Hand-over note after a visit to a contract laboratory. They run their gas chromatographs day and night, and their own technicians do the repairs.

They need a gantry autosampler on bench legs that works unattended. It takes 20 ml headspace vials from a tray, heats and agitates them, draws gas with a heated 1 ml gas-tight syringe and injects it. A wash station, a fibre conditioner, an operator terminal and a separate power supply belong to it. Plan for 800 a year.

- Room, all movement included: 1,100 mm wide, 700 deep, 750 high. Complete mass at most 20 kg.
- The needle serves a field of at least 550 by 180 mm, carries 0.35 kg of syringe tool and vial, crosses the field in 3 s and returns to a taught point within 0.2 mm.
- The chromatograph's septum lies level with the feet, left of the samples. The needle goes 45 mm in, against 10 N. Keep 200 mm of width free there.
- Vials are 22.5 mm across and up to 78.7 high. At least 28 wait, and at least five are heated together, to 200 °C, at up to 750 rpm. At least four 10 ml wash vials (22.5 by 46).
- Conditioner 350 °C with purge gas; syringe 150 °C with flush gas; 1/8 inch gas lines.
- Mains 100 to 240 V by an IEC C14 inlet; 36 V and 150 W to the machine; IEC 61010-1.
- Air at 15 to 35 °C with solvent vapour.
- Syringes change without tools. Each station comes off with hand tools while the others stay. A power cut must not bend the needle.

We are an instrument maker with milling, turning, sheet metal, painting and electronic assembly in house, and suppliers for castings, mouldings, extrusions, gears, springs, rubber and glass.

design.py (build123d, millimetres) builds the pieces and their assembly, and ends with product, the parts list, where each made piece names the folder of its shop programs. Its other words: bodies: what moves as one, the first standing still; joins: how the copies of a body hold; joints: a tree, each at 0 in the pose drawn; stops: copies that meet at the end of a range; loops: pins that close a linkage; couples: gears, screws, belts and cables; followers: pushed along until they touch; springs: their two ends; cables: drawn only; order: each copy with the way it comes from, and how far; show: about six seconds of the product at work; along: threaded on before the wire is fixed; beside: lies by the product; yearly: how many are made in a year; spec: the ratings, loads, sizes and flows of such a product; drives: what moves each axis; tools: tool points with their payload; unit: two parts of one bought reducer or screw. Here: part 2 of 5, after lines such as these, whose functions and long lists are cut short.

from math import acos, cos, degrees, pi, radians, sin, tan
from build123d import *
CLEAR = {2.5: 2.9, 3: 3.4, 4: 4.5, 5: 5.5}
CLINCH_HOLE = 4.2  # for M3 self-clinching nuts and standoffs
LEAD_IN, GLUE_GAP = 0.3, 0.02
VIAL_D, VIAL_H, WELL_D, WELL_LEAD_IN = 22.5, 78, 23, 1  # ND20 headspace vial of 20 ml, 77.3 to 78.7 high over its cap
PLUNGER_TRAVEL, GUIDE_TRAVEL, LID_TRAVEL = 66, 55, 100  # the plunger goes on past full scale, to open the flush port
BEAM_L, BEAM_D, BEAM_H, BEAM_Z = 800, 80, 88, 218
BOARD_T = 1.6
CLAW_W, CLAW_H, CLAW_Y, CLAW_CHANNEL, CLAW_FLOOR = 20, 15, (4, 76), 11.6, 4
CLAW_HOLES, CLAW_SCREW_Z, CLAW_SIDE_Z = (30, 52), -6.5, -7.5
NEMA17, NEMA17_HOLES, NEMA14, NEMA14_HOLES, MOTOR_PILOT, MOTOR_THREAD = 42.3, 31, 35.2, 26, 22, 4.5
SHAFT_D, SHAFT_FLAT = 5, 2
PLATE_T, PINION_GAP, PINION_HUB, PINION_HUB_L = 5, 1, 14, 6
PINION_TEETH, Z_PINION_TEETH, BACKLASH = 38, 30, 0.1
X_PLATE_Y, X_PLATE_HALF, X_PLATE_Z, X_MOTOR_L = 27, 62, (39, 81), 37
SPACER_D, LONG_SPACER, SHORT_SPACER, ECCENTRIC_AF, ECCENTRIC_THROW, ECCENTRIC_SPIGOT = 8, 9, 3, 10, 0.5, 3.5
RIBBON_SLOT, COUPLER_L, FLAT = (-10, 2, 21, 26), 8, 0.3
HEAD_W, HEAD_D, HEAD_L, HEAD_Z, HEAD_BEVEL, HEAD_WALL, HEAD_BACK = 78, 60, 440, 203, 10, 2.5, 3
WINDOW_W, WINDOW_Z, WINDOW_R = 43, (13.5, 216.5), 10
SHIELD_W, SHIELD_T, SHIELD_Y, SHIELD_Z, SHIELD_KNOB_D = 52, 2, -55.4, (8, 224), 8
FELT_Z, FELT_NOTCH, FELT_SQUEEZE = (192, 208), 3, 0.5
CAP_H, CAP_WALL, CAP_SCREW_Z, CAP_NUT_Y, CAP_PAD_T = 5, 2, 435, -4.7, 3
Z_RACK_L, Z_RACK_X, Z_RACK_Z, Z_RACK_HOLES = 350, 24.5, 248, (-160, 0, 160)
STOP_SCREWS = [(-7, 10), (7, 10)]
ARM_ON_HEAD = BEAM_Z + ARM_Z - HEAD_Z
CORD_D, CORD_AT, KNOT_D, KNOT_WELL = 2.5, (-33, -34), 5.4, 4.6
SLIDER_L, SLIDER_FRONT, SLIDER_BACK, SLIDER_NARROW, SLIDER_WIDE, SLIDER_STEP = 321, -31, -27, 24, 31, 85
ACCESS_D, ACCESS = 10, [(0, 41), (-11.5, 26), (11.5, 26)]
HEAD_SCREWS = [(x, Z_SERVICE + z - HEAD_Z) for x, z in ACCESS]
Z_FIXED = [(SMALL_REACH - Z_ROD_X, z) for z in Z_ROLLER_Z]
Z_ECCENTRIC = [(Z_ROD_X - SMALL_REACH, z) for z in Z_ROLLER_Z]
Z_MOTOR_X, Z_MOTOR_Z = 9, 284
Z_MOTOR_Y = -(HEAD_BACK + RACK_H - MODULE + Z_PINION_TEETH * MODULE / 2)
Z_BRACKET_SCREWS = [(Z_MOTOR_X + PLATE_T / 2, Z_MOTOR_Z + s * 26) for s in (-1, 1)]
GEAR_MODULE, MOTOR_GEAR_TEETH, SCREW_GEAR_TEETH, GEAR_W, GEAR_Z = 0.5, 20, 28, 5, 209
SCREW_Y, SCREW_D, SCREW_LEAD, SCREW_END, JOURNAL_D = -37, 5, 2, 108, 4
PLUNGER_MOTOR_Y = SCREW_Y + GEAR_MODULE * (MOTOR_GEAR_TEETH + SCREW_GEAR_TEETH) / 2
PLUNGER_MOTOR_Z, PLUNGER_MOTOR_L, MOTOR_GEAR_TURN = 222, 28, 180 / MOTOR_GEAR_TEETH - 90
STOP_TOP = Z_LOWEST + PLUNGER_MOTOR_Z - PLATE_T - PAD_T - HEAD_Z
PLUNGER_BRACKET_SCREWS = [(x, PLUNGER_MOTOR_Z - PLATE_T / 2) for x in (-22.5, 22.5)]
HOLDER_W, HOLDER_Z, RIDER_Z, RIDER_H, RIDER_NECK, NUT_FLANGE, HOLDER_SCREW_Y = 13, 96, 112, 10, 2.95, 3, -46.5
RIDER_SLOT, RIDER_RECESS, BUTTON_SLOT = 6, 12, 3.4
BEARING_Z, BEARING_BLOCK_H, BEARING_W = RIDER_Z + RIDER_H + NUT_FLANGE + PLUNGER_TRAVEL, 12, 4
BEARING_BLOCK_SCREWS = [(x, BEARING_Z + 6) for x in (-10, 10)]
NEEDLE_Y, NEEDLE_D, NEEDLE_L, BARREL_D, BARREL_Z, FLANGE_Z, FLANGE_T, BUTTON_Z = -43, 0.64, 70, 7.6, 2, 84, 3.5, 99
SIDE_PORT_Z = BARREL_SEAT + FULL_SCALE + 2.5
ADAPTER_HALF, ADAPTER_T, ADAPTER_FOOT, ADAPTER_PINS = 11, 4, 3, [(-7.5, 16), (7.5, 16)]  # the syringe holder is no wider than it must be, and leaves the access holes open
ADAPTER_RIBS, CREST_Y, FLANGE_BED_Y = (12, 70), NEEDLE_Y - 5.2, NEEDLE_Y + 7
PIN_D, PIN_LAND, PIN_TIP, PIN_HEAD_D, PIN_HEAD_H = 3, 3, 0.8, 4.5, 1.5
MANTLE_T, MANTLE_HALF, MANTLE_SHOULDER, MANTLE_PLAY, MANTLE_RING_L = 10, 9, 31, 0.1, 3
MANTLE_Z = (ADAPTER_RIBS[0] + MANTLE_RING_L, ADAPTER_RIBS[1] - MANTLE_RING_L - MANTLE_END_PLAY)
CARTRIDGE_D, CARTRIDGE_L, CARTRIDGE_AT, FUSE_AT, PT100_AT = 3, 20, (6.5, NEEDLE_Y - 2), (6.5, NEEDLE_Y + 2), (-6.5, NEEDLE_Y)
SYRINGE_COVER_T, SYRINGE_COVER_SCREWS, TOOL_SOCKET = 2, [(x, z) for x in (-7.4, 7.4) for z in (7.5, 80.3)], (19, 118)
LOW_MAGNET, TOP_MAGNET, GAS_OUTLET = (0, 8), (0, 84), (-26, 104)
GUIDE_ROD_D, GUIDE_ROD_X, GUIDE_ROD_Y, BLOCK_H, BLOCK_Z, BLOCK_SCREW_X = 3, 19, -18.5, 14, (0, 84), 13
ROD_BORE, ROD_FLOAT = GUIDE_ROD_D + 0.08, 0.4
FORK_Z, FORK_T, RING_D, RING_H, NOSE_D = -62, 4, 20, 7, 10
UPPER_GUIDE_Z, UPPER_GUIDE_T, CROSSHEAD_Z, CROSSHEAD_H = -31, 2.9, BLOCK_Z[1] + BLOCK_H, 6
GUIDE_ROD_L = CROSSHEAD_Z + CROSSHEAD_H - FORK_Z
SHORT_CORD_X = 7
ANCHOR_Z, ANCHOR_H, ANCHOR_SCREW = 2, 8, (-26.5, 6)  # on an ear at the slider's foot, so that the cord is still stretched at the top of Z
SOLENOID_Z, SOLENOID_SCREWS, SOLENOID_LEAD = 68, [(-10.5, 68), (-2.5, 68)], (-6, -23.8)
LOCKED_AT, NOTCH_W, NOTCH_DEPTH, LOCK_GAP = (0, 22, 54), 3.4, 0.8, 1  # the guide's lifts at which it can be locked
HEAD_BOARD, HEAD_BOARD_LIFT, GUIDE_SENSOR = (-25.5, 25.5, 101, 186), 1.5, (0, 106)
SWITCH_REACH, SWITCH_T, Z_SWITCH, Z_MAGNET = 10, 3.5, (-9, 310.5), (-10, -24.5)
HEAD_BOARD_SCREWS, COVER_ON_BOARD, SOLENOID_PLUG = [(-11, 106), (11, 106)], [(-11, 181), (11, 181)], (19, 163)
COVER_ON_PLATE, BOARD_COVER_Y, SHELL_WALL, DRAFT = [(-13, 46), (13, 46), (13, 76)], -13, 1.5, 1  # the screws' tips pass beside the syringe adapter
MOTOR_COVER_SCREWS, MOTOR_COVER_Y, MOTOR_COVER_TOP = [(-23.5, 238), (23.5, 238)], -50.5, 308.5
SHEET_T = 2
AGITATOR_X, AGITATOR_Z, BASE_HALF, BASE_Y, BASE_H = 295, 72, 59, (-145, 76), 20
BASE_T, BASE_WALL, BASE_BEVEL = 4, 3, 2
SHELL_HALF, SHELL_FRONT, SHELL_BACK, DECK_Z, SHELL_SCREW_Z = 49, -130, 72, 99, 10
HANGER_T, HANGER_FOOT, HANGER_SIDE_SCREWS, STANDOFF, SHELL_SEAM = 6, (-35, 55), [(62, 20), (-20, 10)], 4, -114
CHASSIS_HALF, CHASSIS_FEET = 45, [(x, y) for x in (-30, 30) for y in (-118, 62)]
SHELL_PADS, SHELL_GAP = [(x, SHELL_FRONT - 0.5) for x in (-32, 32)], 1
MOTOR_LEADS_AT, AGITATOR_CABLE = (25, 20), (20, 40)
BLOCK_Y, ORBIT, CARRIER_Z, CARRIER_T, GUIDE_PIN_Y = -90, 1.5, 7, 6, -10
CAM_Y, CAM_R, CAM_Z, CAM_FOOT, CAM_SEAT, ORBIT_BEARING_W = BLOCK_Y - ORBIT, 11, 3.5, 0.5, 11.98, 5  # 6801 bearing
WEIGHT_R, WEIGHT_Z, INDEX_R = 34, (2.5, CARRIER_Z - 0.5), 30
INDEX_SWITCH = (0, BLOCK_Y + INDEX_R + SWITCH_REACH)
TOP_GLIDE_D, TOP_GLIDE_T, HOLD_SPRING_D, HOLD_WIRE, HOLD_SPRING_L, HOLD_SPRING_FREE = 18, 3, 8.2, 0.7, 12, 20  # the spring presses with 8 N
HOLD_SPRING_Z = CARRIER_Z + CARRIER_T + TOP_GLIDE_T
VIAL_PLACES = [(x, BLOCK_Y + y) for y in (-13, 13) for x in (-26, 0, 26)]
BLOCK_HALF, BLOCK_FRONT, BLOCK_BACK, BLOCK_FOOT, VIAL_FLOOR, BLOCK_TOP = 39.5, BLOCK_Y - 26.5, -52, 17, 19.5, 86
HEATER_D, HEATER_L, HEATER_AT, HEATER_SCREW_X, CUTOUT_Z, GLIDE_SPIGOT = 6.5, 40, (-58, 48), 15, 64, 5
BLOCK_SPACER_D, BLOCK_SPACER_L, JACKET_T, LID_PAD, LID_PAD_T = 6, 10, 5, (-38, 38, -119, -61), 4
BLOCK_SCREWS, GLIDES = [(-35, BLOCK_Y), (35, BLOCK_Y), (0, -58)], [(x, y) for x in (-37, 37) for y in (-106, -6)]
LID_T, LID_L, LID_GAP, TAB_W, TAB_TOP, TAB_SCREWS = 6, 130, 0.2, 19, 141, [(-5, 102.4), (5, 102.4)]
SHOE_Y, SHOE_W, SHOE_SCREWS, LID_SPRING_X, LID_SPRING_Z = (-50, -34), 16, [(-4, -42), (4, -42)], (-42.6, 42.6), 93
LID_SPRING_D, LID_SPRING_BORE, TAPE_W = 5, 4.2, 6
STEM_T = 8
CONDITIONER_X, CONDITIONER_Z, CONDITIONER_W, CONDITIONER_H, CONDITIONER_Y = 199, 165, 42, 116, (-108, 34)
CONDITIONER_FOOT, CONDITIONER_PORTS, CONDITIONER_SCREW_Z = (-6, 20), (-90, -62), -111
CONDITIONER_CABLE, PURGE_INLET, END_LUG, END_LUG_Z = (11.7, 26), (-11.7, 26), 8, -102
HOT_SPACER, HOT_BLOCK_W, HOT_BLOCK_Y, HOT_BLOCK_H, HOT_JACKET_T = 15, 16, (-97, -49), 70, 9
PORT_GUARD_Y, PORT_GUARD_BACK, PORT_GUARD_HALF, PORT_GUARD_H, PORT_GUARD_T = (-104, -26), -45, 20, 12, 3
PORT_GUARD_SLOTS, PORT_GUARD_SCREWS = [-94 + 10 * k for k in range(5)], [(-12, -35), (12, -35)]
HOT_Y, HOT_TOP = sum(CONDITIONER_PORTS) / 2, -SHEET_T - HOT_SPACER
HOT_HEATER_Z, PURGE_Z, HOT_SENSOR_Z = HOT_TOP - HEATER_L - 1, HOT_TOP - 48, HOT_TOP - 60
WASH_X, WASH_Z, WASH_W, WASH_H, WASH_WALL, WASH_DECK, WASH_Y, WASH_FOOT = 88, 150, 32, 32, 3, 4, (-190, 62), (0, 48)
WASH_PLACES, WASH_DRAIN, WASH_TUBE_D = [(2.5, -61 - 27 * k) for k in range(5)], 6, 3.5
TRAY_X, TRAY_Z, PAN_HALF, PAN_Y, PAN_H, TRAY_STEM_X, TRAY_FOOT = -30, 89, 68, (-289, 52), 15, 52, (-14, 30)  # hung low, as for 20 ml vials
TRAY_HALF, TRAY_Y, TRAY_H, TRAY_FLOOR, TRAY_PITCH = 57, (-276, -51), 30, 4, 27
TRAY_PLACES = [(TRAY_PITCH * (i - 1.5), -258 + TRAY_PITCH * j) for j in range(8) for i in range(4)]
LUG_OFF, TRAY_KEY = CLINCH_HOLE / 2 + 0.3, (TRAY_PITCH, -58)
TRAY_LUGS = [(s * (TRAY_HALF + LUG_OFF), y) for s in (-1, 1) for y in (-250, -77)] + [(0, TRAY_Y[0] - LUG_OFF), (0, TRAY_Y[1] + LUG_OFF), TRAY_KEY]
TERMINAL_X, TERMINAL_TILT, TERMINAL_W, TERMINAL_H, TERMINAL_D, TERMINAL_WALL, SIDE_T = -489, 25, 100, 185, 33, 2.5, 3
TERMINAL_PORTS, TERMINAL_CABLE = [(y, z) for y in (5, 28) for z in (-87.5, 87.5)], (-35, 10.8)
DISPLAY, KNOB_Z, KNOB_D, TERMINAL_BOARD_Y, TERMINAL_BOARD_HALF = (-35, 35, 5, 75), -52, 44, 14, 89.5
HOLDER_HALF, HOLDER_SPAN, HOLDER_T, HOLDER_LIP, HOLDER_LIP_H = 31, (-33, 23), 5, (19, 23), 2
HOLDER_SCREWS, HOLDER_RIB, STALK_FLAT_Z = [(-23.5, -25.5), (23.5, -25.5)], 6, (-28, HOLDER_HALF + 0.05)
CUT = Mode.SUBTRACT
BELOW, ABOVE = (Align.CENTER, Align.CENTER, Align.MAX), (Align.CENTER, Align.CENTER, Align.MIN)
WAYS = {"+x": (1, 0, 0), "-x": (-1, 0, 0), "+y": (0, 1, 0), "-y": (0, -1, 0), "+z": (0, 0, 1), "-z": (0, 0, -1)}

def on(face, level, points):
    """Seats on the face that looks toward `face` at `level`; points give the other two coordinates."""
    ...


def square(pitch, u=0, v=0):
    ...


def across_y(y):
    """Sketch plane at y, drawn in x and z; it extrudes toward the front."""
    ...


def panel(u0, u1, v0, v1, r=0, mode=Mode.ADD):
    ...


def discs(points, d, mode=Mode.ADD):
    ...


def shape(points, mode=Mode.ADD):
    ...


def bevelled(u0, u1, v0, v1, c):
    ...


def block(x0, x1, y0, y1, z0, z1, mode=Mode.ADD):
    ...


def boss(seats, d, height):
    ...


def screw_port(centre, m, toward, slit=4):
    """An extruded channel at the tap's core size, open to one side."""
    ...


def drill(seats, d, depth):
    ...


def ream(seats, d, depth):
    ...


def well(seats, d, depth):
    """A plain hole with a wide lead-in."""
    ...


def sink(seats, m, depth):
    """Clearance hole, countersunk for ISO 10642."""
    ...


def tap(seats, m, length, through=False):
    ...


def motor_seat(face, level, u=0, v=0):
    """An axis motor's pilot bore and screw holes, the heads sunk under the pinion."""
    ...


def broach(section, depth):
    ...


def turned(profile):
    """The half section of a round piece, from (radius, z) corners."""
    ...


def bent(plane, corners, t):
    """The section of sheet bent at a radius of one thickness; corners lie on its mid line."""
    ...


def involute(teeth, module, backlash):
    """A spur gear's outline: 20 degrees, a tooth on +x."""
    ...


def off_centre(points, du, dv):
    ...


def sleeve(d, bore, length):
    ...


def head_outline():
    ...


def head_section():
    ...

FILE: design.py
def head_window():
    with BuildSketch(across_y(HEAD_WALL - HEAD_D)) as window:
        panel(-WINDOW_W / 2, WINDOW_W / 2, *WINDOW_Z, WINDOW_R)
    return window.sketch


def head_ribbon_slot():
    x0, x1, z0, z1 = RIBBON_SLOT
    with BuildSketch(across_y(0)) as slot:
        panel(x0, x1, ARM_ON_HEAD + z0, ARM_ON_HEAD + z1, 2.2)
    return slot.sketch


def z_rack_seats():
    return on("+y", 0, [(Z_RACK_X, Z_RACK_Z + z) for z in Z_RACK_HOLES])


def make_head_housing():
    with BuildPart() as housing:
        extrude(head_section(), HEAD_L)
        extrude(head_window(), HEAD_WALL, mode=CUT)
        extrude(head_ribbon_slot(), HEAD_BACK, mode=CUT)
        sink(on("-y", -HEAD_BACK, HEAD_SCREWS), 4, HEAD_BACK)
        sink(z_rack_seats() + on("+y", 0, STOP_SCREWS), 3, HEAD_BACK)
        drill(on("+y", 0, [(0, CAP_SCREW_Z)]), CLEAR[3], HEAD_BACK)
    return housing.part


def round_ceiling(shell, axis, level):
    """Blends a moulded shell's walls and bosses into its ceiling."""
    ceiling = shell.faces().filter_by(axis).filter_by_position(axis, level - 0.01, level + 0.01)[0]
    open_end = shell.part.bounding_box().min.Z
    fillet([edge for edge in ceiling.edges() if edge.center().Z > open_end + 0.1], 0.5)


def top_cap_body():
    with BuildPart() as body:
        with BuildSketch():
            shape(head_outline())
        extrude(amount=CAP_H, taper=DRAFT)
        chamfer(body.faces().sort_by(Axis.Z)[-1].edges(), 0.8)
        with Locations((*CORD_AT, CAP_H)):
            Cone(KNOT_D / 2 + 0.2, KNOT_D / 2 + 0.3, KNOT_WELL, align=BELOW, mode=CUT)
    return body.part


def make_top_cap():
    """Its rim on z = 0; two tongues enter the housing, one with a pocket for the screw's nut, and the long cord's knot lies in a well."""
    ceiling, back, tongue = CAP_H - CAP_WALL, -HEAD_BACK - 0.1, 9
    with BuildPart() as cap:
        add(top_cap_body())
        with BuildSketch():
            shape(head_outline())
            offset(amount=-CAP_WALL, kind=Kind.INTERSECTION)
            discs([CORD_AT], 9.5, CUT)
        extrude(amount=ceiling, taper=DRAFT, mode=CUT)
        round_ceiling(cap, Axis.Z, ceiling)
        with Locations((*CORD_AT, 0)):
            Cone(3.2, 3.3, 1.2, align=BELOW)
        with BuildSketch(Plane.XY.offset(ceiling)):
            panel(-14, 14, back, back - 1.6)
            panel(-4.4, 4.4, back, back - 5.7)
            panel(-20, 20, HEAD_WALL - HEAD_D + 0.1, HEAD_WALL - HEAD_D + 2.1)
        extrude(amount=-ceiling - tongue, taper=DRAFT / 2)
        with BuildSketch(Plane.XY.offset(-tongue)):
            panel(-2.85, 2.85, CAP_NUT_Y + 0.08, CAP_NUT_Y - 2.48)
        extrude(amount=ceiling + tongue, taper=DRAFT / 2, mode=CUT)
        with BuildSketch(Plane.XY.offset(ceiling)):  # the nut is pushed up against this rib
            panel(-0.6, 0.6, back - 1, back - 4.7)
        extrude(amount=CAP_SCREW_Z - HEAD_L + 3.2 - ceiling, taper=DRAFT / 2)
        with Locations((*CORD_AT, 0)):
            Cylinder(CORD_D / 2 + 0.1, 2 * CAP_H, mode=CUT)
        drill(on("+y", back, [(0, CAP_SCREW_Z - HEAD_L)]), CLEAR[3], 5.7)
    return cap.part


def make_shield():
    with BuildPart() as shield:
        with BuildSketch(across_y(SHIELD_Y)):
            panel(-SHIELD_W / 2, SHIELD_W / 2, *SHIELD_Z, 2)
            for s in (-1, 1):  # felt in these notches rubs in the grooves, so that it stays where it is put
                panel(s * (SHIELD_W / 2 - FELT_NOTCH), s * SHIELD_W / 2, *FELT_Z, mode=CUT)
        extrude(amount=SHIELD_T)
        drill(on("+y", SHIELD_Y, [(0, WINDOW_Z[0] + SHIELD_KNOB_D / 2)]), 4.1, SHIELD_T)
    return shield.part


def make_shield_knob():
    r = SHIELD_KNOB_D / 2
    with BuildPart() as knob:
        revolve(turned([(0, -1.8), (2 - LEAD_IN, -1.8), (2, -1.5), (2, 0), (r, 0), (r, 6), (r - 1.5, 7.5), (0, 7.5)]))
    return knob.part


def make_slider_stop():
    with BuildPart() as stop:
        block(-12, 12, -HEAD_BACK, -HEAD_BACK - 8, 3, STOP_TOP)
        tap(on("+y", -HEAD_BACK, STOP_SCREWS), 3, 8, through=True)
    return stop.part


# ================================================================ slider

def block_screws():
    return [(s * BLOCK_SCREW_X, z + BLOCK_H / 2) for z in BLOCK_Z for s in (-1, 1)]


def tool_magnet_pockets(face):
    drill(on(face, SLIDER_FRONT, [LOW_MAGNET]), 8.1, 2.1)
    drill(on(face, SLIDER_FRONT, [TOP_MAGNET]), 12.1, 3.1)


def rider_slot(width):
    """It opens at the top into the gears' window; it extrudes from the slider's back."""
    with BuildSketch(across_y(SLIDER_BACK)) as slot:
        panel(-width / 2, width / 2, RIDER_Z - 4, BEARING_Z + BEARING_BLOCK_H + 4.5, 2.2)
    return slot.sketch


def make_slider():
    """Of precision plate, within 0.05, as its thickness counts in the Z pinion's mesh."""
    t = SLIDER_BACK - SLIDER_FRONT
    right = [(SLIDER_NARROW, 0), (SLIDER_NARROW, SLIDER_STEP), (SLIDER_WIDE, SLIDER_STEP), (SLIDER_WIDE, 245), (35.5, 255), (35.5, 311), (28, SLIDER_L)]
    gears, motor = BEARING_Z + BEARING_BLOCK_H + 0.5, PLUNGER_MOTOR_Z - PLATE_T - 2
    with BuildPart() as slider:
        with BuildSketch(across_y(SLIDER_BACK)) as plan:
            shape(right + [(-x, z) for x, z in reversed(right)])
            fillet([v for v in plan.vertices() if v.Y == SLIDER_STEP], 2.5)
            panel(-SLIDER_WIDE, -SLIDER_NARROW + 3, 0, 2 * ANCHOR_SCREW[1])
            panel(TOOL_SOCKET[0] - 3.5, TOOL_SOCKET[0] + 3.5, TOOL_SOCKET[1] - 6, TOOL_SOCKET[1] + 6, 1, CUT)
            panel(-9, 9, gears, motor + 6, 2.2, CUT)
            panel(-18.6, 18.6, motor, PLUNGER_MOTOR_Z + PLUNGER_MOTOR_L + 1.5, 2.2, CUT)
            panel(Z_MOTOR_X - X_MOTOR_L - 1, 30, Z_MOTOR_Z - 22.3, Z_MOTOR_Z + 22.3, 2.2, CUT)
        extrude(amount=t)
        extrude(rider_slot(RIDER_SLOT), t, mode=CUT)  # the plunger rider's T slot, milled on all its faces
        extrude(rider_slot(RIDER_RECESS), t / 2, mode=CUT)
        front, back = (lambda p: on("-y", SLIDER_FRONT, p)), (lambda p: on("+y", SLIDER_BACK, p))
        drill(front(ACCESS), ACCESS_D, t)
        tool_magnet_pockets("-y")
        ream(front(ADAPTER_PINS), PIN_D + 0.05, t)
        sink(front(block_screws() + SOLENOID_SCREWS), 3, t)
        tap(front([ANCHOR_SCREW, GAS_OUTLET, Z_SWITCH]), 3, t, through=True)
        tap(back(HEAD_BOARD_SCREWS + COVER_ON_BOARD + COVER_ON_PLATE), 2.5, t, through=True)
        drill(back(BEARING_BLOCK_SCREWS + MOTOR_COVER_SCREWS), CLEAR[3], t)
        drill(back(Z_BRACKET_SCREWS + PLUNGER_BRACKET_SCREWS), CLEAR[2.5], t)
        drill(back(Z_FIXED), 5.1, t)
        ream(back(off_centre(Z_ECCENTRIC, 0, -1)), SPACER_D, t)
    return slider.part


def motor_bracket(size, shoulder, screws):
    """The motor's face lies on z = 0; the plate dips through the slider, and its ears bear on the slider's front."""
    half, reach = size / 2, screws + 4
    with BuildPart() as bracket:
        with BuildSketch():
            panel(-half, half, -half, half)
            panel(-reach, reach, shoulder, shoulder + 9)
        extrude(amount=PLATE_T)
        tap(on("-y", shoulder, [(s * screws, PLATE_T / 2) for s in (-1, 1)]), 2.5, 9, through=True)
    return bracket.part


def make_z_bracket():
    """Its ears are milled in one set-up with the pilot bore."""
    with BuildPart() as bracket:
        add(motor_bracket(41, Z_MOTOR_Y - SLIDER_FRONT, Z_BRACKET_SCREWS[1][1] - Z_MOTOR_Z))
        motor_seat("+z", PLATE_T)
    return bracket.part


def make_plunger_bracket():
    with BuildPart() as bracket:
        add(motor_bracket(35, PLUNGER_MOTOR_Y - SLIDER_FRONT, PLUNGER_BRACKET_SCREWS[1][0]))
        drill(on("+z", PLATE_T, [(0, 0)]), MOTOR_PILOT + 0.2, PLATE_T)
        sink(on("+z", PLATE_T, square(NEMA14_HOLES)), 3, PLATE_T)
    return bracket.part


def make_bearing_block():
    top = BEARING_Z + BEARING_BLOCK_H
    with BuildPart() as body:
        block(-14, 14, SLIDER_FRONT, SLIDER_FRONT - 13, BEARING_Z, top)
        drill(on("-z", BEARING_Z, [(0, SCREW_Y)]), 7.5, BEARING_BLOCK_H)
        ream(on("-z", BEARING_Z, [(0, SCREW_Y)]), 9 + GLUE_GAP, 2 * BEARING_W)  # two 684 bearings
        tap(on("+y", SLIDER_FRONT, BEARING_BLOCK_SCREWS), 3, 8)
    return body.part


def d_bore():
    with BuildSketch() as bore:
        Circle(SHAFT_D / 2 + GLUE_GAP)
        panel(SHAFT_FLAT + GLUE_GAP, SHAFT_D, -SHAFT_D, SHAFT_D, mode=CUT)
    return bore.sketch


def make_motor_gear():
    with BuildPart() as gear:
        extrude(involute(MOTOR_GEAR_TEETH, GEAR_MODULE, BACKLASH / 2), GEAR_W)
        drill(on("-z", 0, [(0, 0)]), 2 * SHAFT_FLAT, GEAR_W)
        broach(d_bore(), GEAR_W)
    return gear.part


def make_screw_gear():
    """Its hub bears on the upper bearing's inner ring and holds the lead screw up."""
    hub, collar = GEAR_Z - BEARING_Z - 2 * BEARING_W, GEAR_Z - BEARING_Z - BEARING_BLOCK_H - 0.7
    with BuildPart() as gear:
        extrude(involute(SCREW_GEAR_TEETH, GEAR_MODULE, BACKLASH / 2), GEAR_W)
        revolve(turned([(0, 0), (0, -hub), (2.8, -hub), (2.8, -collar), (5.5, -collar), (5.5, 0)]))
        ream(on("+z", GEAR_W, [(0, 0)]), JOURNAL_D, GEAR_W + hub)
        tap(on("+x", 5.5, [(0, -2.6)]), 3, 4.5, through=True)
    return gear.part


def make_plunger_rider():
    """Carries the lead screw's nut, and runs in the slider's T slot."""
    half, face = HOLDER_W / 2, SLIDER_FRONT - 0.1
    with BuildPart() as rider:
        with BuildSketch(Plane.XY.offset(RIDER_Z)):
            panel(-half, half, face, -52)
            panel(-RIDER_NECK, RIDER_NECK, face, SLIDER_BACK - 0.1)
            panel(-5.6, 5.6, SLIDER_BACK - 1.9, SLIDER_BACK - 0.1)
        extrude(amount=RIDER_H)
        ream(on("+z", RIDER_Z + RIDER_H, [(0, SCREW_Y)]), 8, RIDER_H)
        drill(on("+z", RIDER_Z + RIDER_H, [(0, HOLDER_SCREW_Y)]), CLEAR[3], RIDER_H)
    return rider.part


def make_plunger_holder():
    with BuildPart() as holder:
        block(-HOLDER_W / 2, HOLDER_W / 2, -39.8, -52, HOLDER_Z, RIDER_Z)
        with BuildSketch(across_y(SCREW_Y)):
            panel(-4.9, 4.9, BUTTON_Z, BUTTON_Z + BUTTON_SLOT, 1.6)
            panel(-1.7, 1.7, HOLDER_Z - 1, BUTTON_Z + 1)
        extrude(amount=20, mode=CUT)
        tap(on("+z", RIDER_Z, [(0, HOLDER_SCREW_Y)]), 3, RIDER_Z - BUTTON_Z - BUTTON_SLOT, through=True)
    return holder.part


def holder_plan(y, top):
    """The syringe holder from the front, with a notch for each of the lower access holes."""
    with BuildSketch(across_y(y)) as plan:
        panel(-ADAPTER_HALF, ADAPTER_HALF, ADAPTER_FOOT, top, 1)
        discs(ACCESS[1:], ACCESS_D, CUT)
    return plan.sketch


def mantle_plan(y, ends, play=0):
    """Slim between the lower access holes, and wide above them, where heater, fuse and sensor lie."""
    waist, half, shoulder = MANTLE_T / 2 + play, MANTLE_HALF + play, MANTLE_SHOULDER - 2 * play
    right = [(waist, ends[0]), (waist, shoulder), (half, shoulder + half - waist), (half, ends[1])]
    with BuildSketch(across_y(y)) as plan:
        shape(right + [(-x, z) for x, z in reversed(right)])
        fillet([v for v in plan.vertices() if ends[0] < v.Y < ends[1]], 4.5)
    return plan.sketch


def make_syringe_adapter():
    """Two pins locate it on the slider and two pairs of magnets hold it; the top ribs grip the syringe's flange and take the flush gas nipple, and the heater lies between the ribs."""
    half, face, bed, slot = ADAPTER_HALF, SLIDER_FRONT - ADAPTER_T, NEEDLE_Y + BARREL_D / 2, BARREL_D / 2 + 0.05
    top = FLANGE_Z + FLANGE_T + 4
    with BuildPart() as adapter:
        extrude(holder_plan(SLIDER_FRONT, top), SLIDER_FRONT - CREST_Y)
        block(-half, half, face, CREST_Y, *ADAPTER_RIBS, CUT)
        block(-half, half, FLANGE_BED_Y, CREST_Y, FLANGE_Z, FLANGE_Z + FLANGE_T, CUT)
        block(-slot, slot, bed, CREST_Y, 0, top, CUT)
        drill(on("-y", face, ACCESS[:1]), ACCESS_D, ADAPTER_T)
        tap(on("-y", CREST_Y, SYRINGE_COVER_SCREWS), 2.5, 5.5)
        tap(on("-x", -half, [(NEEDLE_Y, SIDE_PORT_Z)]), 5, half - slot, through=True)
        tool_magnet_pockets("+y")
        ream(on("-y", face, ADAPTER_PINS), PIN_D - 0.03, ADAPTER_T)
    return adapter.part


def make_syringe_mantle():
    """Spreads the cartridge's heat along the barrel; it stands between two insulating rings, and the barrel shows in its window."""
    foot, top = MANTLE_Z
    with BuildPart() as mantle:
        extrude(mantle_plan(NEEDLE_Y + MANTLE_T / 2, MANTLE_Z), MANTLE_T)
        drill(on("+z", top, [(0, NEEDLE_Y)]), BARREL_D + 0.1, top - foot)
        drill(on("+z", top, [CARTRIDGE_AT, FUSE_AT, PT100_AT]), CARTRIDGE_D + 0.1, CARTRIDGE_L)
        drill(on("-y", NEEDLE_Y - MANTLE_T / 2, ACCESS[:1]), ACCESS_D, MANTLE_T)
    return mantle.part


def make_mantle_ring():
    return sleeve(MANTLE_T, BARREL_D + 0.2, MANTLE_RING_L)

def make_adapter_pin():
    """Pressed in up to its head. Its parallel land carries the plunger's and the needle's force, so the magnets only keep the adapter on; it comes off by swinging about the upper needle guide."""
    r, land = PIN_D / 2, ADAPTER_T + PIN_LAND
    with BuildPart() as pin:
        revolve(turned([(0, -PIN_HEAD_H), (PIN_HEAD_D / 2, -PIN_HEAD_H), (PIN_HEAD_D / 2, 0), (r, 0), (r, land), (r - 0.5, land + PIN_TIP), (0, land + PIN_TIP)]))
    return pin.part


def make_syringe_cover():
    """Insulates the mantle, keeps it from turning, and holds it and the syringe in the adapter."""
    half, top, front, back = ADAPTER_HALF, FLANGE_Z - 0.5, CREST_Y - SYRINGE_COVER_T, SLIDER_FRONT - ADAPTER_T - PIN_HEAD_H - 0.2
    with BuildPart() as cover:
        extrude(holder_plan(back, top), back - front)
        for z0, z1 in ((0, ADAPTER_RIBS[0] + 0.2), (MANTLE_Z[1], top)):  # the leads leave between the side walls and the top rib
            block(-half, half, back, CREST_Y, z0, z1, CUT)
        extrude(mantle_plan(back, ADAPTER_RIBS, MANTLE_PLAY), back - CREST_Y, mode=CUT)
        drill(on("-y", front, ACCESS[:1]), ACCESS_D, SYRINGE_COVER_T)
        drill(on("-y", front, SYRINGE_COVER_SCREWS), CLEAR[2.5], SYRINGE_COVER_T)
    return cover.part


def make_rod_block():
    """The lock rod's bore locates the needle guide; the right rod floats sideways in a slot, and only keeps the guide from turning."""
    half, r = 22, ROD_BORE / 2
    with BuildPart() as body:
        block(-half, half, SLIDER_BACK, -15, 0, BLOCK_H)
        block(GUIDE_ROD_X - r - ROD_FLOAT, half, GUIDE_ROD_Y - r, GUIDE_ROD_Y + r, 0, BLOCK_H, CUT)
        ream(on("+z", BLOCK_H, [(x, GUIDE_ROD_Y) for x in (-GUIDE_ROD_X, 0)]), ROD_BORE, BLOCK_H)
        drill(on("+z", BLOCK_H, [(SHORT_CORD_X, GUIDE_ROD_Y), SOLENOID_LEAD]), 3, BLOCK_H)
        tap(on("-y", SLIDER_BACK, [(s * BLOCK_SCREW_X, BLOCK_H / 2) for s in (-1, 1)]), 3, 12, through=True)
    return body.part


def make_crosshead():
    with BuildPart() as bar:
        with BuildSketch():
            panel(-22, 22, GUIDE_ROD_Y - 3, GUIDE_ROD_Y + 3)
        extrude(amount=CROSSHEAD_H)
        ream(on("+z", CROSSHEAD_H, [(s * GUIDE_ROD_X, GUIDE_ROD_Y) for s in (-1, 1)]), GUIDE_ROD_D - 0.03, CROSSHEAD_H)
        drill(on("+z", CROSSHEAD_H, [(SHORT_CORD_X, GUIDE_ROD_Y)]), 3, CROSSHEAD_H)
        drill(on("-y", GUIDE_ROD_Y - 3, [(GUIDE_SENSOR[0], CROSSHEAD_H / 2)]), 3.1, 2)  # the vial sensor's magnet
    return bar.part


def lock_notches():
    return [SOLENOID_Z - FORK_Z - lift for lift in LOCKED_AT]


def make_lock_rod():
    """The left guide rod; the solenoid's pin enters one of its notches."""
    r = GUIDE_ROD_D / 2
    with BuildPart() as rod:
        add(make_rod(GUIDE_ROD_D, GUIDE_ROD_L))
        for z in lock_notches():
            block(r - NOTCH_DEPTH, r, -r, r, z - NOTCH_W / 2, z + NOTCH_W / 2, CUT)
    return rod.part


def make_lower_needle_guide():
    eyes = [(s * GUIDE_ROD_X, GUIDE_ROD_Y) for s in (-1, 1)]
    right = [(5, NEEDLE_Y - 3.5), (GUIDE_ROD_X + 2.5, GUIDE_ROD_Y - 2), (GUIDE_ROD_X - 2.5, GUIDE_ROD_Y + 2), (3, NEEDLE_Y + 10)]
    with BuildPart() as fork:
        with BuildSketch(Plane.XY.offset(FORK_Z)):
            shape(right + [(-x, y) for x, y in reversed(right)])
            discs([(0, NEEDLE_Y)], 14)
        extrude(amount=FORK_T)
        boss(on("+z", FORK_Z, eyes), 8, -GUIDE_TRAVEL - FORK_Z)
        boss(on("-z", FORK_Z, [(0, NEEDLE_Y)]), NOSE_D - 0.05, RING_H)
        ream(on("+z", -GUIDE_TRAVEL, eyes), GUIDE_ROD_D - 0.03, -GUIDE_TRAVEL - FORK_Z)
        drill(on("+z", FORK_Z + FORK_T, [(0, NEEDLE_Y)]), 3, RING_H)
        drill(on("+z", FORK_Z + FORK_T - RING_H, [(0, NEEDLE_Y)]), 1.2, FORK_T)
    return fork.part


def ring_magnets():
    return [(7.5 * cos(radians(a)), 7.5 * sin(radians(a))) for a in (30, 150, 270)]


def make_vial_ring():
    """Its magnets lift a vial by the steel cap."""
    r = RING_D / 2
    with BuildPart() as ring:
        revolve(turned([(0, 0), (r - 0.5, 0), (r, 0.5), (r, RING_H - 1.5), (r - 1.5, RING_H), (0, RING_H)]))
        ream(on("+z", RING_H, [(0, 0)]), NOSE_D, RING_H)
        drill(on("-z", 0, ring_magnets()), 3.1, 2)
    return ring.part


def make_upper_needle_guide():
    with BuildPart() as guide:
        with BuildSketch():
            with Locations((0, (NEEDLE_Y + GUIDE_ROD_Y) / 2)):
                SlotCenterToCenter(GUIDE_ROD_Y - NEEDLE_Y, 8, rotation=90)
        extrude(amount=UPPER_GUIDE_T)
        ream(on("+z", UPPER_GUIDE_T, [(0, GUIDE_ROD_Y)]), GUIDE_ROD_D - 0.03, UPPER_GUIDE_T)
        drill(on("+z", UPPER_GUIDE_T, [(0, NEEDLE_Y)]), 1.2, UPPER_GUIDE_T)
    return guide.part


def make_guide_shoe():
    """Hangs the upper guide on the rod block, and keeps it from turning."""
    with BuildPart() as shoe:
        block(-4, 4, SLIDER_BACK + 0.1, -15, 0, 5)
        ream(on("+z", 5, [(0, GUIDE_ROD_Y)]), GUIDE_ROD_D - 0.03, 5)
    return shoe.part


def make_cord_anchor():
    with BuildPart() as anchor:
        block(-35.8, -22.5, SLIDER_FRONT, SLIDER_FRONT - 6, ANCHOR_Z, ANCHOR_Z + ANCHOR_H)
        drill(on("-y", SLIDER_FRONT - 6, [ANCHOR_SCREW]), CLEAR[3], 6)
        drill(on("+z", ANCHOR_Z + ANCHOR_H, [CORD_AT]), CORD_D + 0.2, ANCHOR_H)
    return anchor.part


def board_cover_plan(inset):
    """On the slider's back; it extrudes away from the slider."""
    right = [(SLIDER_NARROW + 0.3 - inset, inset - 2), (SLIDER_NARROW + 0.3 - inset, 96 + inset), (28.5 - inset, 96 + inset), (28.5 - inset, 189 - inset)]
    with BuildSketch(Plane((0, SLIDER_BACK, 0), x_dir=(-1, 0, 0), z_dir=(0, 1, 0))) as plan:
        shape(right + [(-x, z) for x, z in reversed(right)])
    return plan.sketch


def board_cover_body():
    with BuildPart() as body:
        extrude(board_cover_plan(0), BOARD_COVER_Y - SLIDER_BACK, taper=DRAFT)
        block(-30, 30, SLIDER_BACK, BOARD_COVER_Y, -3, 0.5, CUT)
    return body.part


def make_board_cover():
    ceiling, board = BOARD_COVER_Y - SHELL_WALL, SLIDER_BACK + HEAD_BOARD_LIFT + BOARD_T
    feet = (COVER_ON_PLATE, SLIDER_BACK), (COVER_ON_BOARD, board)
    with BuildPart() as cover:
        add(board_cover_body())
        extrude(board_cover_plan(SHELL_WALL), ceiling - SLIDER_BACK, taper=DRAFT, mode=CUT)
        for points, foot in feet:
            with Locations(on("+y", ceiling, points)):
                Cone(2.5, 2.7, ceiling - foot, align=BELOW)
        round_ceiling(cover, Axis.Y, ceiling)
        for points, foot in feet:
            with Locations(on("+y", BOARD_COVER_Y, points)):
                Cone(1.55, 1.4, BOARD_COVER_Y - foot, align=BELOW, mode=CUT)
        with Locations(on("+y", BOARD_COVER_Y, ACCESS)):
            Cylinder(ACCESS_D / 2, SHELL_WALL, align=BELOW, mode=CUT)
        with BuildSketch(Plane.XY.offset(186)):  # the leads' way out
            shape([(-22.2, SLIDER_BACK), (22.2, SLIDER_BACK), (21.8, ceiling - 2), (-21.8, ceiling - 2)])
        extrude(amount=4, mode=CUT)
    return cover.part


def motor_cover_plan(inset):
    with BuildSketch(across_y(SLIDER_FRONT)) as plan:
        panel(inset - 30.8, 31.5 - inset, 185, MOTOR_COVER_TOP - inset, 3 - inset)
    return plan.sketch


def motor_cover_body():
    with BuildPart() as body:
        extrude(motor_cover_plan(0), SLIDER_FRONT - MOTOR_COVER_Y, taper=DRAFT)
        block(-35, 35, SLIDER_FRONT, MOTOR_COVER_Y, 180, BEARING_Z + 1, CUT)
    return body.part


def make_motor_cover():
    ceiling = MOTOR_COVER_Y + SHELL_WALL
    with BuildPart() as cover:
        add(motor_cover_body())
        extrude(motor_cover_plan(SHELL_WALL), SLIDER_FRONT - ceiling, taper=DRAFT, mode=CUT)
        with Locations(on("+y", SLIDER_FRONT, MOTOR_COVER_SCREWS)):
            Cone(3.2, 2.9, SLIDER_FRONT - ceiling, align=BELOW)
        round_ceiling(cover, Axis.Y, ceiling)
        with Locations(on("+y", SLIDER_FRONT, MOTOR_COVER_SCREWS)):
            Cone(1.02, 1.2, SLIDER_FRONT - ceiling - 0.2, align=BELOW, mode=CUT)
        left, right, deep = Z_MOTOR_X - 0.5, Z_MOTOR_X + PLATE_T + 0.5, SLIDER_FRONT - 9.5
        with BuildSketch(Plane.XY.offset(MOTOR_COVER_TOP)):  # the Z bracket's ear passes here
            shape([(left - 0.3, SLIDER_FRONT), (left, deep), (right, deep), (right + 0.3, SLIDER_FRONT)])
        extrude(amount=-2 * SHELL_WALL, mode=CUT)
    return cover.part


# ================================================================ agitator

def pan(half, ends, height):
    """Sheet with its top on z = 0 and four flanges folded down, the corners relieved."""
    t, (front, back) = SHEET_T, ends
    mid, relief = t / 2, 2 * t + 0.3
    with BuildPart() as body:
        extrude(bent(across_y(back - relief), [(mid - half, -height), (mid - half, -mid), (half - mid, -mid), (half - mid, -height)], t), back - front - 2 * relief, dir=WAYS["-y"])
        extrude(bent(Plane.YZ, [(front + mid, -height), (front + mid, -mid), (back - mid, -mid), (back - mid, -height)], t), half - relief, both=True)
        for y in (front, back - t):  # the end flanges close the corners
            block(-half, half, y, y + t, -height, -2 * t - 1.5)
    return body.part


def hanger_foot_screws():
    return [(s * (SHELL_HALF + HANGER_T / 2), y) for s in (-1, 1) for y in HANGER_FOOT]


def make_agitator_base():
    """A closed plinth, hollow underneath for the motor."""
    front, back = BASE_Y
    with BuildPart() as base:
        with BuildSketch():
            shape(bevelled(-BASE_HALF, BASE_HALF, front, back, BASE_BEVEL))
        extrude(amount=-BASE_H)
        chamfer(base.faces().sort_by(Axis.Z)[-1].edges(), 0.5)
        with BuildSketch(Plane.XY.offset(-BASE_T)):
            panel(BASE_WALL - BASE_HALF, BASE_HALF - BASE_WALL, front + BASE_WALL, back - BASE_WALL, 8.5)
        extrude(amount=-BASE_H, mode=CUT)
        drill(on("+z", 0, [(0, BLOCK_Y)]), MOTOR_PILOT + 0.3, BASE_T)
        drill(on("+z", 0, square(NEMA17_HOLES, 0, BLOCK_Y) + CHASSIS_FEET + hanger_foot_screws() + [(0, GUIDE_PIN_Y)]), CLEAR[3], BASE_T)
        drill(on("+z", 0, GLIDES), GLIDE_SPIGOT + 0.2, BASE_T)
        drill(on("+z", 0, [MOTOR_LEADS_AT]), 12.2, BASE_T)
        tap(on("+z", 0, [INDEX_SWITCH]), 3, BASE_T, through=True)
    return base.part


def make_agitator_chassis():
    t, front, back = SHEET_T, SHELL_FRONT + SHEET_T, SHELL_BACK
    mid = t / 2
    with BuildPart() as chassis:
        extrude(bent(Plane.YZ, [(front + 16, mid), (front + mid, mid), (front + mid, DECK_Z - mid), (back - mid, DECK_Z - mid), (back - mid, mid), (back - 16, mid)], t), CHASSIS_HALF, both=True)
        with BuildSketch(Plane.XY.offset(DECK_Z)):
            panel(-41, 41, BLOCK_Y + ORBIT - 27, BLOCK_Y + ORBIT + 27, 8)
            panel(-SHOE_W / 2 - 0.2, SHOE_W / 2 + 0.2, SHOE_Y[0], SHOE_Y[1] + LID_TRAVEL)
        extrude(amount=-t, mode=CUT)
        drill(on("-z", 0, CHASSIS_FEET) + on("-y", front, [(0, SHELL_SCREW_Z)]), CLINCH_HOLE, t)
        drill(on("-y", front, [(x, LID_SPRING_Z - 2) for x in LID_SPRING_X]), 1.5, t)  # the lid springs' hooks
        drill(on("+y", back, [AGITATOR_CABLE]), 12.2, t)
    return chassis.part


def make_agitator_shell():
    """Front and left side; the right side is a plate of its own, as no brake bends so deep a U."""
    t, side = SHEET_T, SHELL_HALF - SHEET_T / 2
    with BuildPart() as shell:
        extrude(bent(Plane.XY.offset(SHELL_GAP), [(-side, SHELL_BACK), (-side, SHELL_FRONT + t / 2), (side, SHELL_FRONT + t / 2), (side, SHELL_SEAM)], t), DECK_Z - SHELL_GAP, dir=WAYS["+z"])
        drill(on("-y", SHELL_FRONT, [(0, SHELL_SCREW_Z)]), CLEAR[3], t)
        drill(on("-x", -SHELL_HALF, HANGER_SIDE_SCREWS), CLINCH_HOLE, t)
    return shell.part


def make_agitator_side():
    with BuildPart() as side:
        block(SHELL_HALF - SHEET_T, SHELL_HALF, SHELL_SEAM + 0.2, SHELL_BACK, SHELL_GAP, DECK_Z)
        drill(on("+x", SHELL_HALF, HANGER_SIDE_SCREWS), CLINCH_HOLE, SHEET_T)
    return side.part


def hanger_top_screws():
    return [(y, BEAM_Z - AGITATOR_Z + CLAW_SIDE_Z) for y in CLAW_HOLES]


def make_agitator_hanger():
    top = BEAM_Z - AGITATOR_Z - 1
    with BuildPart() as hanger:
        with BuildSketch(Plane.YZ) as side:
            shape([(-60, 0), (70, 0), (70, top), (CLAW_Y[0], top)])
            shape([(-34, 20), (52, 20), (52, top - 22), (11, top - 22)], CUT)
            fillet([v for v in side.vertices() if 10 < v.Y < top - 10], 6)
        extrude(amount=HANGER_T / 2, both=True)
        drill(on("+x", HANGER_T / 2, hanger_top_screws()), CLEAR[4], HANGER_T)
        drill(on("+x", HANGER_T / 2, HANGER_SIDE_SCREWS), CLEAR[3], HANGER_T)
        tap(on("-z", 0, [(0, y) for y in HANGER_FOOT]), 3, 9.5)
    return hanger.part


def lid_pad_plan(inset):
    """The insulation over the vials."""
    x0, x1, y0, y1 = LID_PAD
    with BuildSketch(Plane.XY.offset(DECK_Z + LID_GAP)) as plan:
        panel(x0 + inset, x1 - inset, y0 + inset, y1 - inset, 7 - inset)
    return plan.sketch


def make_lid():
    with BuildPart() as lid:
        with BuildSketch(Plane.XY.offset(DECK_Z + LID_GAP)):
            panel(0.5 - SHELL_HALF, SHELL_HALF - 0.5, SHELL_FRONT, SHELL_FRONT + LID_L, 3)
        extrude(amount=LID_T)
        extrude(lid_pad_plan(0), LID_PAD_T, mode=CUT)
        tap(on("-y", SHELL_FRONT, TAB_SCREWS), 3, 7.5)
        tap(on("-z", DECK_Z + LID_GAP, SHOE_SCREWS), 3, LID_T, through=True)
    return lid.part


def make_lid_tab():
    """The head's back pushes the lid open by this."""
    with BuildPart() as tab:
        with BuildSketch(across_y(SHELL_FRONT)):
            panel(-TAB_W / 2, TAB_W / 2, DECK_Z + LID_GAP, TAB_TOP, 1)
        extrude(amount=SHEET_T)
        drill(on("-y", SHELL_FRONT - SHEET_T, TAB_SCREWS), CLEAR[3], SHEET_T)
    return tab.part


def make_lid_shoe():
    under = DECK_Z - SHEET_T - LID_GAP
    with BuildPart() as shoe:
        block(-CHASSIS_HALF, CHASSIS_HALF, *SHOE_Y, under - 6, under)
        block(-SHOE_W / 2, SHOE_W / 2, *SHOE_Y, under, DECK_Z + LID_GAP)
        drill(on("+z", DECK_Z + LID_GAP, SHOE_SCREWS), CLEAR[3], DECK_Z + LID_GAP - under + 6)
        drill(on("+z", under, [(x, SHOE_Y[0] + 2.5) for x in LID_SPRING_X]), 1.5, 6)
    return shoe.part


def make_lid_spring():
    with BuildPart() as spring:
        length = SHOE_Y[0] - SHELL_FRONT - 2 * SHEET_T
        Cylinder(LID_SPRING_D / 2, length, align=ABOVE)
        Cylinder(LID_SPRING_BORE / 2, length, align=ABOVE, mode=CUT)
    return spring.part


def make_vial_block():
    """It stands on three steatite spacers, which lie in pockets to lengthen the heat's way."""
    seat = CARRIER_Z + CARRIER_T + BLOCK_SPACER_L
    with BuildPart() as body:
        block(-BLOCK_HALF, BLOCK_HALF, BLOCK_FRONT, BLOCK_BACK, BLOCK_FOOT, BLOCK_TOP)
        well(on("+z", BLOCK_TOP, VIAL_PLACES), WELL_D, BLOCK_TOP - VIAL_FLOOR)
        drill(on("-z", BLOCK_FOOT, BLOCK_SCREWS), BLOCK_SPACER_D + 0.6, seat - BLOCK_FOOT)
        tap(on("-z", seat, BLOCK_SCREWS), 3, 10)
        drill(on("+x", BLOCK_HALF, [HEATER_AT]), HEATER_D + 0.1, BLOCK_HALF + HEATER_L / 2)
        tap(on("+y", BLOCK_BACK, [(HEATER_SCREW_X, HEATER_AT[1])]), 3, BLOCK_BACK - HEATER_AT[0] - 2.5, through=True)
        tap(on("+y", BLOCK_BACK, [(0, CUTOUT_Z)]), 4, 5.5)
    return body.part


def make_carrier():
    """Rides on four glides; it spreads the little heat that comes through the spacers, and so keeps the bearing cool."""
    with BuildPart() as carrier:
        with BuildSketch(Plane.XY.offset(CARRIER_Z)):
            panel(-43, 43, GLIDES[0][1] - 7, GUIDE_PIN_Y + 12, 5)
            panel(-33, 33, BLOCK_BACK + 2, GUIDE_PIN_Y - 13, 6, CUT)
            with Locations((0, GUIDE_PIN_Y)):
                SlotOverall(16, 6.1, rotation=90, mode=CUT)
        extrude(amount=CARRIER_T)
        drill(on("-z", CARRIER_Z, [(0, CAM_Y)]), 18, CARRIER_T)
        ream(on("-z", CARRIER_Z, [(0, CAM_Y)]), 21 + GLUE_GAP, ORBIT_BEARING_W)  # 6801 bearing
        sink(on("-z", CARRIER_Z, BLOCK_SCREWS), 3, CARRIER_T)
    return carrier.part


def make_orbit_eccentric():
    """Its half disc balances the block. The bearing slides on its seat and so takes no weight; the magnet lies over the index switch when the block is parked."""
    shaft, top = (-ORBIT, 0), CARRIER_Z + ORBIT_BEARING_W
    with BuildPart() as cam:
        with BuildSketch(Plane.XY.offset(WEIGHT_Z[0])):
            discs([shaft], 2 * WEIGHT_R)
            panel(-ORBIT, WEIGHT_R, -WEIGHT_R, WEIGHT_R, mode=CUT)
        extrude(amount=WEIGHT_Z[1] - WEIGHT_Z[0])
        with BuildSketch(Plane.XY.offset(CAM_FOOT)):
            discs([shaft], 2 * CAM_R)
        extrude(amount=WEIGHT_Z[1] - CAM_FOOT)
        with BuildSketch(Plane.XY.offset(WEIGHT_Z[1])):
            Circle(CAM_SEAT / 2)
        extrude(amount=top - WEIGHT_Z[1])
        chamfer(cam.faces().sort_by(Axis.Z)[-1].edges(), LEAD_IN)
        ream(on("+z", top, [shaft]), SHAFT_D, top - CAM_FOOT)
        tap(on("+x", CAM_R - ORBIT, [(0, CAM_Z)]), 3, CAM_R - 1.5, through=True)
        drill(on("-z", WEIGHT_Z[0], [(-ORBIT - INDEX_R, 0)]), 6.1, 2)
    return cam.part


def make_glide():
    """Its spigot lies in the base, and the carrier keeps it there."""
    r = GLIDE_SPIGOT / 2
    with BuildPart() as glide:
        revolve(turned([(0, -3), (r - 0.5, -3), (r, -2.5), (r, 0), (4.5, 0), (4.5, CARRIER_Z - 0.5), (4, CARRIER_Z), (0, CARRIER_Z)]))
    return glide.part


def make_top_glide():
    """The hold-down spring presses it on the carrier, which then can't rock off its glides."""
    return sleeve(TOP_GLIDE_D, 6.2, TOP_GLIDE_T)


def make_hold_down_spring():
    with BuildPart() as spring:
        Cylinder(HOLD_SPRING_D / 2, HOLD_SPRING_L, align=ABOVE)
        Cylinder(HOLD_SPRING_D / 2 - HOLD_WIRE, HOLD_SPRING_L, align=ABOVE, mode=CUT)
    return spring.part


def make_guide_pin():
    """Keeps the carrier from turning; its head is the hold-down spring's seat."""
    seat = HOLD_SPRING_Z + HOLD_SPRING_L
    with BuildPart() as pin:
        revolve(turned([(0, 0), (3 - LEAD_IN, 0), (3, LEAD_IN), (3, seat), (5, seat), (5, seat + 3.5), (4.5, seat + 4), (0, seat + 4)]))
        tap(on("-z", 0, [(0, 0)]), 3, 6)
    return pin.part


# ================================================================ conditioner, wash station, tray

def stem(z, foot, front, back, head=(14, 66)):
    """A hanger from a claw's underside down to height z, tapped at both ends."""
    top = BEAM_Z - CLAW_H - z
    with BuildPart() as hanger:
        with BuildSketch(Plane.YZ):
            shape([(front, 0), (back, 0), (head[1], top), (head[0], top)])
        extrude(amount=STEM_T / 2, both=True)
        tap(on("+z", top, [(0, y) for y in CLAW_HOLES]) + on("-z", 0, [(0, y) for y in foot]), 4, 9.5)
    return hanger.part


def make_conditioner_hanger():
    return stem(CONDITIONER_Z, CONDITIONER_FOOT, -20, 34)


def make_wash_hanger():
    return stem(WASH_Z, WASH_FOOT, -14, 60)


def make_tray_hanger():
    return stem(TRAY_Z, TRAY_FOOT, -26, 40)


def conditioner_section():
    half = CONDITIONER_W / 2
    with BuildSketch(across_y(CONDITIONER_Y[1])) as section:
        panel(-half, half, -CONDITIONER_H, 0, 1)
        panel(SHEET_T - half, half - SHEET_T, SHEET_T - CONDITIONER_H, -SHEET_T, 1, CUT)
        panel(-3.2, 3.2, 1 - CONDITIONER_H, CONDITIONER_SCREW_Z + 3)
        screw_port((0, CONDITIONER_SCREW_Z), 3, 90)
    return section.sketch


def conditioner_side_seats():
    places = [(CONDITIONER_Y[0] + END_LUG / 2, END_LUG_Z), (CONDITIONER_Y[1] - END_LUG / 2, END_LUG_Z)]
    return on("-x", -CONDITIONER_W / 2, places) + on("+x", CONDITIONER_W / 2, places)


def make_conditioner_case():
    """The seats of the ports' disc springs are masked from the powder, as the springs get hot."""
    with BuildPart() as case:
        extrude(conditioner_section(), CONDITIONER_Y[1] - CONDITIONER_Y[0])
        port = [(0, CONDITIONER_SCREW_Z)]
        tap(on("-y", CONDITIONER_Y[0], port) + on("+y", CONDITIONER_Y[1], port), 3, 8)
        drill(on("+z", 0, [(0, y) for y in CONDITIONER_PORTS]), 5.2, SHEET_T)
        drill(on("+z", 0, PORT_GUARD_SCREWS), CLINCH_HOLE, SHEET_T)
        drill(on("+z", 0, [PURGE_INLET]), CLEAR[5], SHEET_T)
        drill(on("+z", 0, [(0, y) for y in CONDITIONER_FOOT]), CLEAR[4], SHEET_T)
        drill(on("+z", 0, [CONDITIONER_CABLE]), 12.2, SHEET_T)
        drill(conditioner_side_seats(), CLEAR[3], SHEET_T)
        drill(on("-z", -CONDITIONER_H, [(0, y) for y in CONDITIONER_FOOT]), 9, 9)  # for the driver
    return case.part


def make_port_guard():
    """Keeps fingers off the ports' hot heads; the needle enters by a hole over each port, and air passes through the slots."""
    (front, back), half, ceiling = PORT_GUARD_Y, PORT_GUARD_HALF, PORT_GUARD_H - PORT_GUARD_T
    with BuildPart() as guard:
        block(-half, half, front, back, 0, PORT_GUARD_T)
        block(-half, half, front, PORT_GUARD_BACK, 0, PORT_GUARD_H)
        with BuildSketch():
            panel(PORT_GUARD_T - half, half - PORT_GUARD_T, front + PORT_GUARD_T, PORT_GUARD_BACK - PORT_GUARD_T, 3.2)
        extrude(amount=ceiling, mode=CUT)
        for y in PORT_GUARD_SLOTS:
            block(-half, half, y - 2, y + 2, 0, ceiling - 1, CUT)
        drill(on("+z", PORT_GUARD_H, [(0, y) for y in CONDITIONER_PORTS]), 5, PORT_GUARD_T)
        drill(on("+z", PORT_GUARD_T, PORT_GUARD_SCREWS), CLEAR[3], PORT_GUARD_T)
    return guard.part


def make_conditioner_end():
    """Its spigot enters the case, and the case's side screws go into its lug."""
    inside = CONDITIONER_W / 2 - SHEET_T - 0.15
    with BuildPart() as plate:
        with BuildSketch(Plane.XZ):
            panel(-CONDITIONER_W / 2, CONDITIONER_W / 2, -CONDITIONER_H, 0, 1)
        extrude(amount=SHEET_T)
        with BuildSketch(Plane.XZ):
            panel(-inside, inside, CONDITIONER_SCREW_Z + 5, -SHEET_T - 0.15, 2)
        extrude(amount=-1.5)
        with BuildSketch(Plane.XZ):
            panel(-inside, inside, CONDITIONER_SCREW_Z + 5, END_LUG_Z + 4, 2)
        extrude(amount=-END_LUG)
        tap(on("-x", -inside, [(END_LUG / 2, END_LUG_Z)]) + on("+x", inside, [(END_LUG / 2, END_LUG_Z)]), 3, 7)
        drill(on("-y", -SHEET_T, [(0, CONDITIONER_SCREW_Z)]), CLEAR[3], SHEET_T)
    return plate.part


def make_conditioner_block():
    """Stainless, so that its threads hold at 350 C. Purge gas enters at the back, rises through both bores and leaves round the needle; the heater stands on the floor of its bore."""
    half, back = HOT_BLOCK_W / 2, HOT_BLOCK_Y[1]
    with BuildPart() as body:
        block(-half, half, *HOT_BLOCK_Y, HOT_TOP - HOT_BLOCK_H, HOT_TOP)
        ports, inlet = on("+z", HOT_TOP, [(0, y) for y in CONDITIONER_PORTS]), on("+y", back, [(0, PURGE_Z)])
        tap(ports, 5, 9.5)
        drill(ports, 4.2, HOT_TOP - PURGE_Z)
        tap(inlet, 5, 6.5)
        drill(inlet, 4.2, back - CONDITIONER_PORTS[0] + 2)
        drill(on("+z", HOT_TOP, [(0, HOT_Y)]), HEATER_D + 0.1, HOT_TOP - HOT_HEATER_Z)
        tap(on("+y", back, [(0, HOT_SENSOR_Z)]), 4, 5.5)
    return body.part


def make_wash_rack():
    """A closed bar with five wells, each with a hole for a tube beside it; it is hollow under the hanger."""
    (front, back), half = WASH_Y, WASH_W / 2
    with BuildPart() as body:
        with BuildSketch():
            panel(-half, half, front, back, 2)
        extrude(amount=-WASH_H)
        chamfer(body.faces().sort_by(Axis.Z)[-1].edges(), 1)
        with BuildSketch(Plane.XY.offset(-WASH_DECK)):
            panel(WASH_WALL - half, half - WASH_WALL, WASH_PLACES[0][1] + WELL_D / 2 + WASH_WALL, back - WASH_WALL, 6.5)
        extrude(amount=-WASH_H, mode=CUT)
        drill(on("+z", 0, WASH_PLACES), WELL_D, WASH_H - WASH_WALL)  # 10 ml vials, 22.5 across
        drill(on("-z", -WASH_H, WASH_PLACES), WASH_DRAIN, WASH_WALL)
        drill(on("+z", 0, [(x - 13.5, y - 9) for x, y in WASH_PLACES]), WASH_TUBE_D, WASH_H)
        drill(on("+z", 0, [(0, y) for y in WASH_FOOT]), CLEAR[4], WASH_DECK)
    return body.part


def tray_foot_screws():
    return [(s * TRAY_STEM_X, y) for s in (-1, 1) for y in TRAY_FOOT]


def make_tray_holder():
    with BuildPart() as holder:
        add(pan(PAN_HALF, PAN_Y, PAN_H))
        drill(on("+z", 0, tray_foot_screws()), CLEAR[4], SHEET_T)
        drill(on("+z", 0, TRAY_LUGS), CLINCH_HOLE, SHEET_T)
    return holder.part


def make_tray():
    with BuildPart() as tray:
        block(-TRAY_HALF, TRAY_HALF, *TRAY_Y, 0, TRAY_H)
        block(-TRAY_HALF, TRAY_HALF, TRAY_Y[0] - 4, TRAY_Y[1] + 4, 10, 14)
        well(on("+z", TRAY_H, TRAY_PLACES), WELL_D, TRAY_H - TRAY_FLOOR)
        drill(on("-z", 0, [TRAY_KEY]), 5.5, 7)  # one lug enters here, so that it seats one way only
    return tray.part

# ================================================================ terminal and supply

def terminal_section():
    half, w = TERMINAL_H / 2, TERMINAL_WALL
    with BuildSketch(Plane.YZ) as section:
        panel(0, TERMINAL_D, -half, half, 3)
        panel(w, TERMINAL_D - w, 8 - half, half - 8, 1, CUT)
        panel(8, TERMINAL_D - 8, 4.5 - half, half - 4.5, 1, CUT)
        panel(TERMINAL_D - HOLDER_RIB, TERMINAL_D - 1, HOLDER_SCREWS[0][1] - 4, HOLDER_SCREWS[0][1] + 4, 1)
        panel(TERMINAL_D - HOLDER_LIP_H - w, TERMINAL_D - 1, HOLDER_LIP[0] - w, HOLDER_LIP[1] + w, 1)
        panel(TERMINAL_D - HOLDER_LIP_H - 0.3, TERMINAL_D + 1, HOLDER_LIP[0] - 0.3, HOLDER_LIP[1] + 0.3, mode=CUT)  # the groove for the holder's lip
        panel(TERMINAL_BOARD_Y - 0.1, TERMINAL_BOARD_Y + BOARD_T + 0.1, -TERMINAL_BOARD_HALF - 0.2, TERMINAL_BOARD_HALF + 0.2, mode=CUT)
        for y, z in TERMINAL_PORTS:
            screw_port((y, z), 3, 270 if z > 0 else 90)
    return section.sketch


def terminal_openings():
    with BuildSketch(across_y(TERMINAL_WALL)) as openings:
        panel(*DISPLAY, 2.5)
        panel(-8, 8, -29, -24, 2.2)  # the keypad's tail
    return openings.sketch


def make_terminal_case():
    with BuildPart() as case:
        extrude(terminal_section(), TERMINAL_W / 2, both=True)
        extrude(terminal_openings(), TERMINAL_WALL, mode=CUT)
        tap(on("+x", TERMINAL_W / 2, TERMINAL_PORTS) + on("-x", -TERMINAL_W / 2, TERMINAL_PORTS), 3, 8.5)
        drill(on("-y", 0, [(0, KNOB_Z)]), 7.2, TERMINAL_WALL)
        tap(on("+y", TERMINAL_D, HOLDER_SCREWS), 4, HOLDER_RIB, through=True)
        drill(on("-z", -TERMINAL_H / 2, [TERMINAL_CABLE]), 5.2, 5.5)
    return case.part


def make_terminal_side():
    with BuildPart() as side:
        with BuildSketch(Plane.YZ):
            panel(0, TERMINAL_D, -TERMINAL_H / 2, TERMINAL_H / 2, 3)
        extrude(amount=SIDE_T)
        sink(on("+x", SIDE_T, TERMINAL_PORTS), 3, SIDE_T)
    return side.part
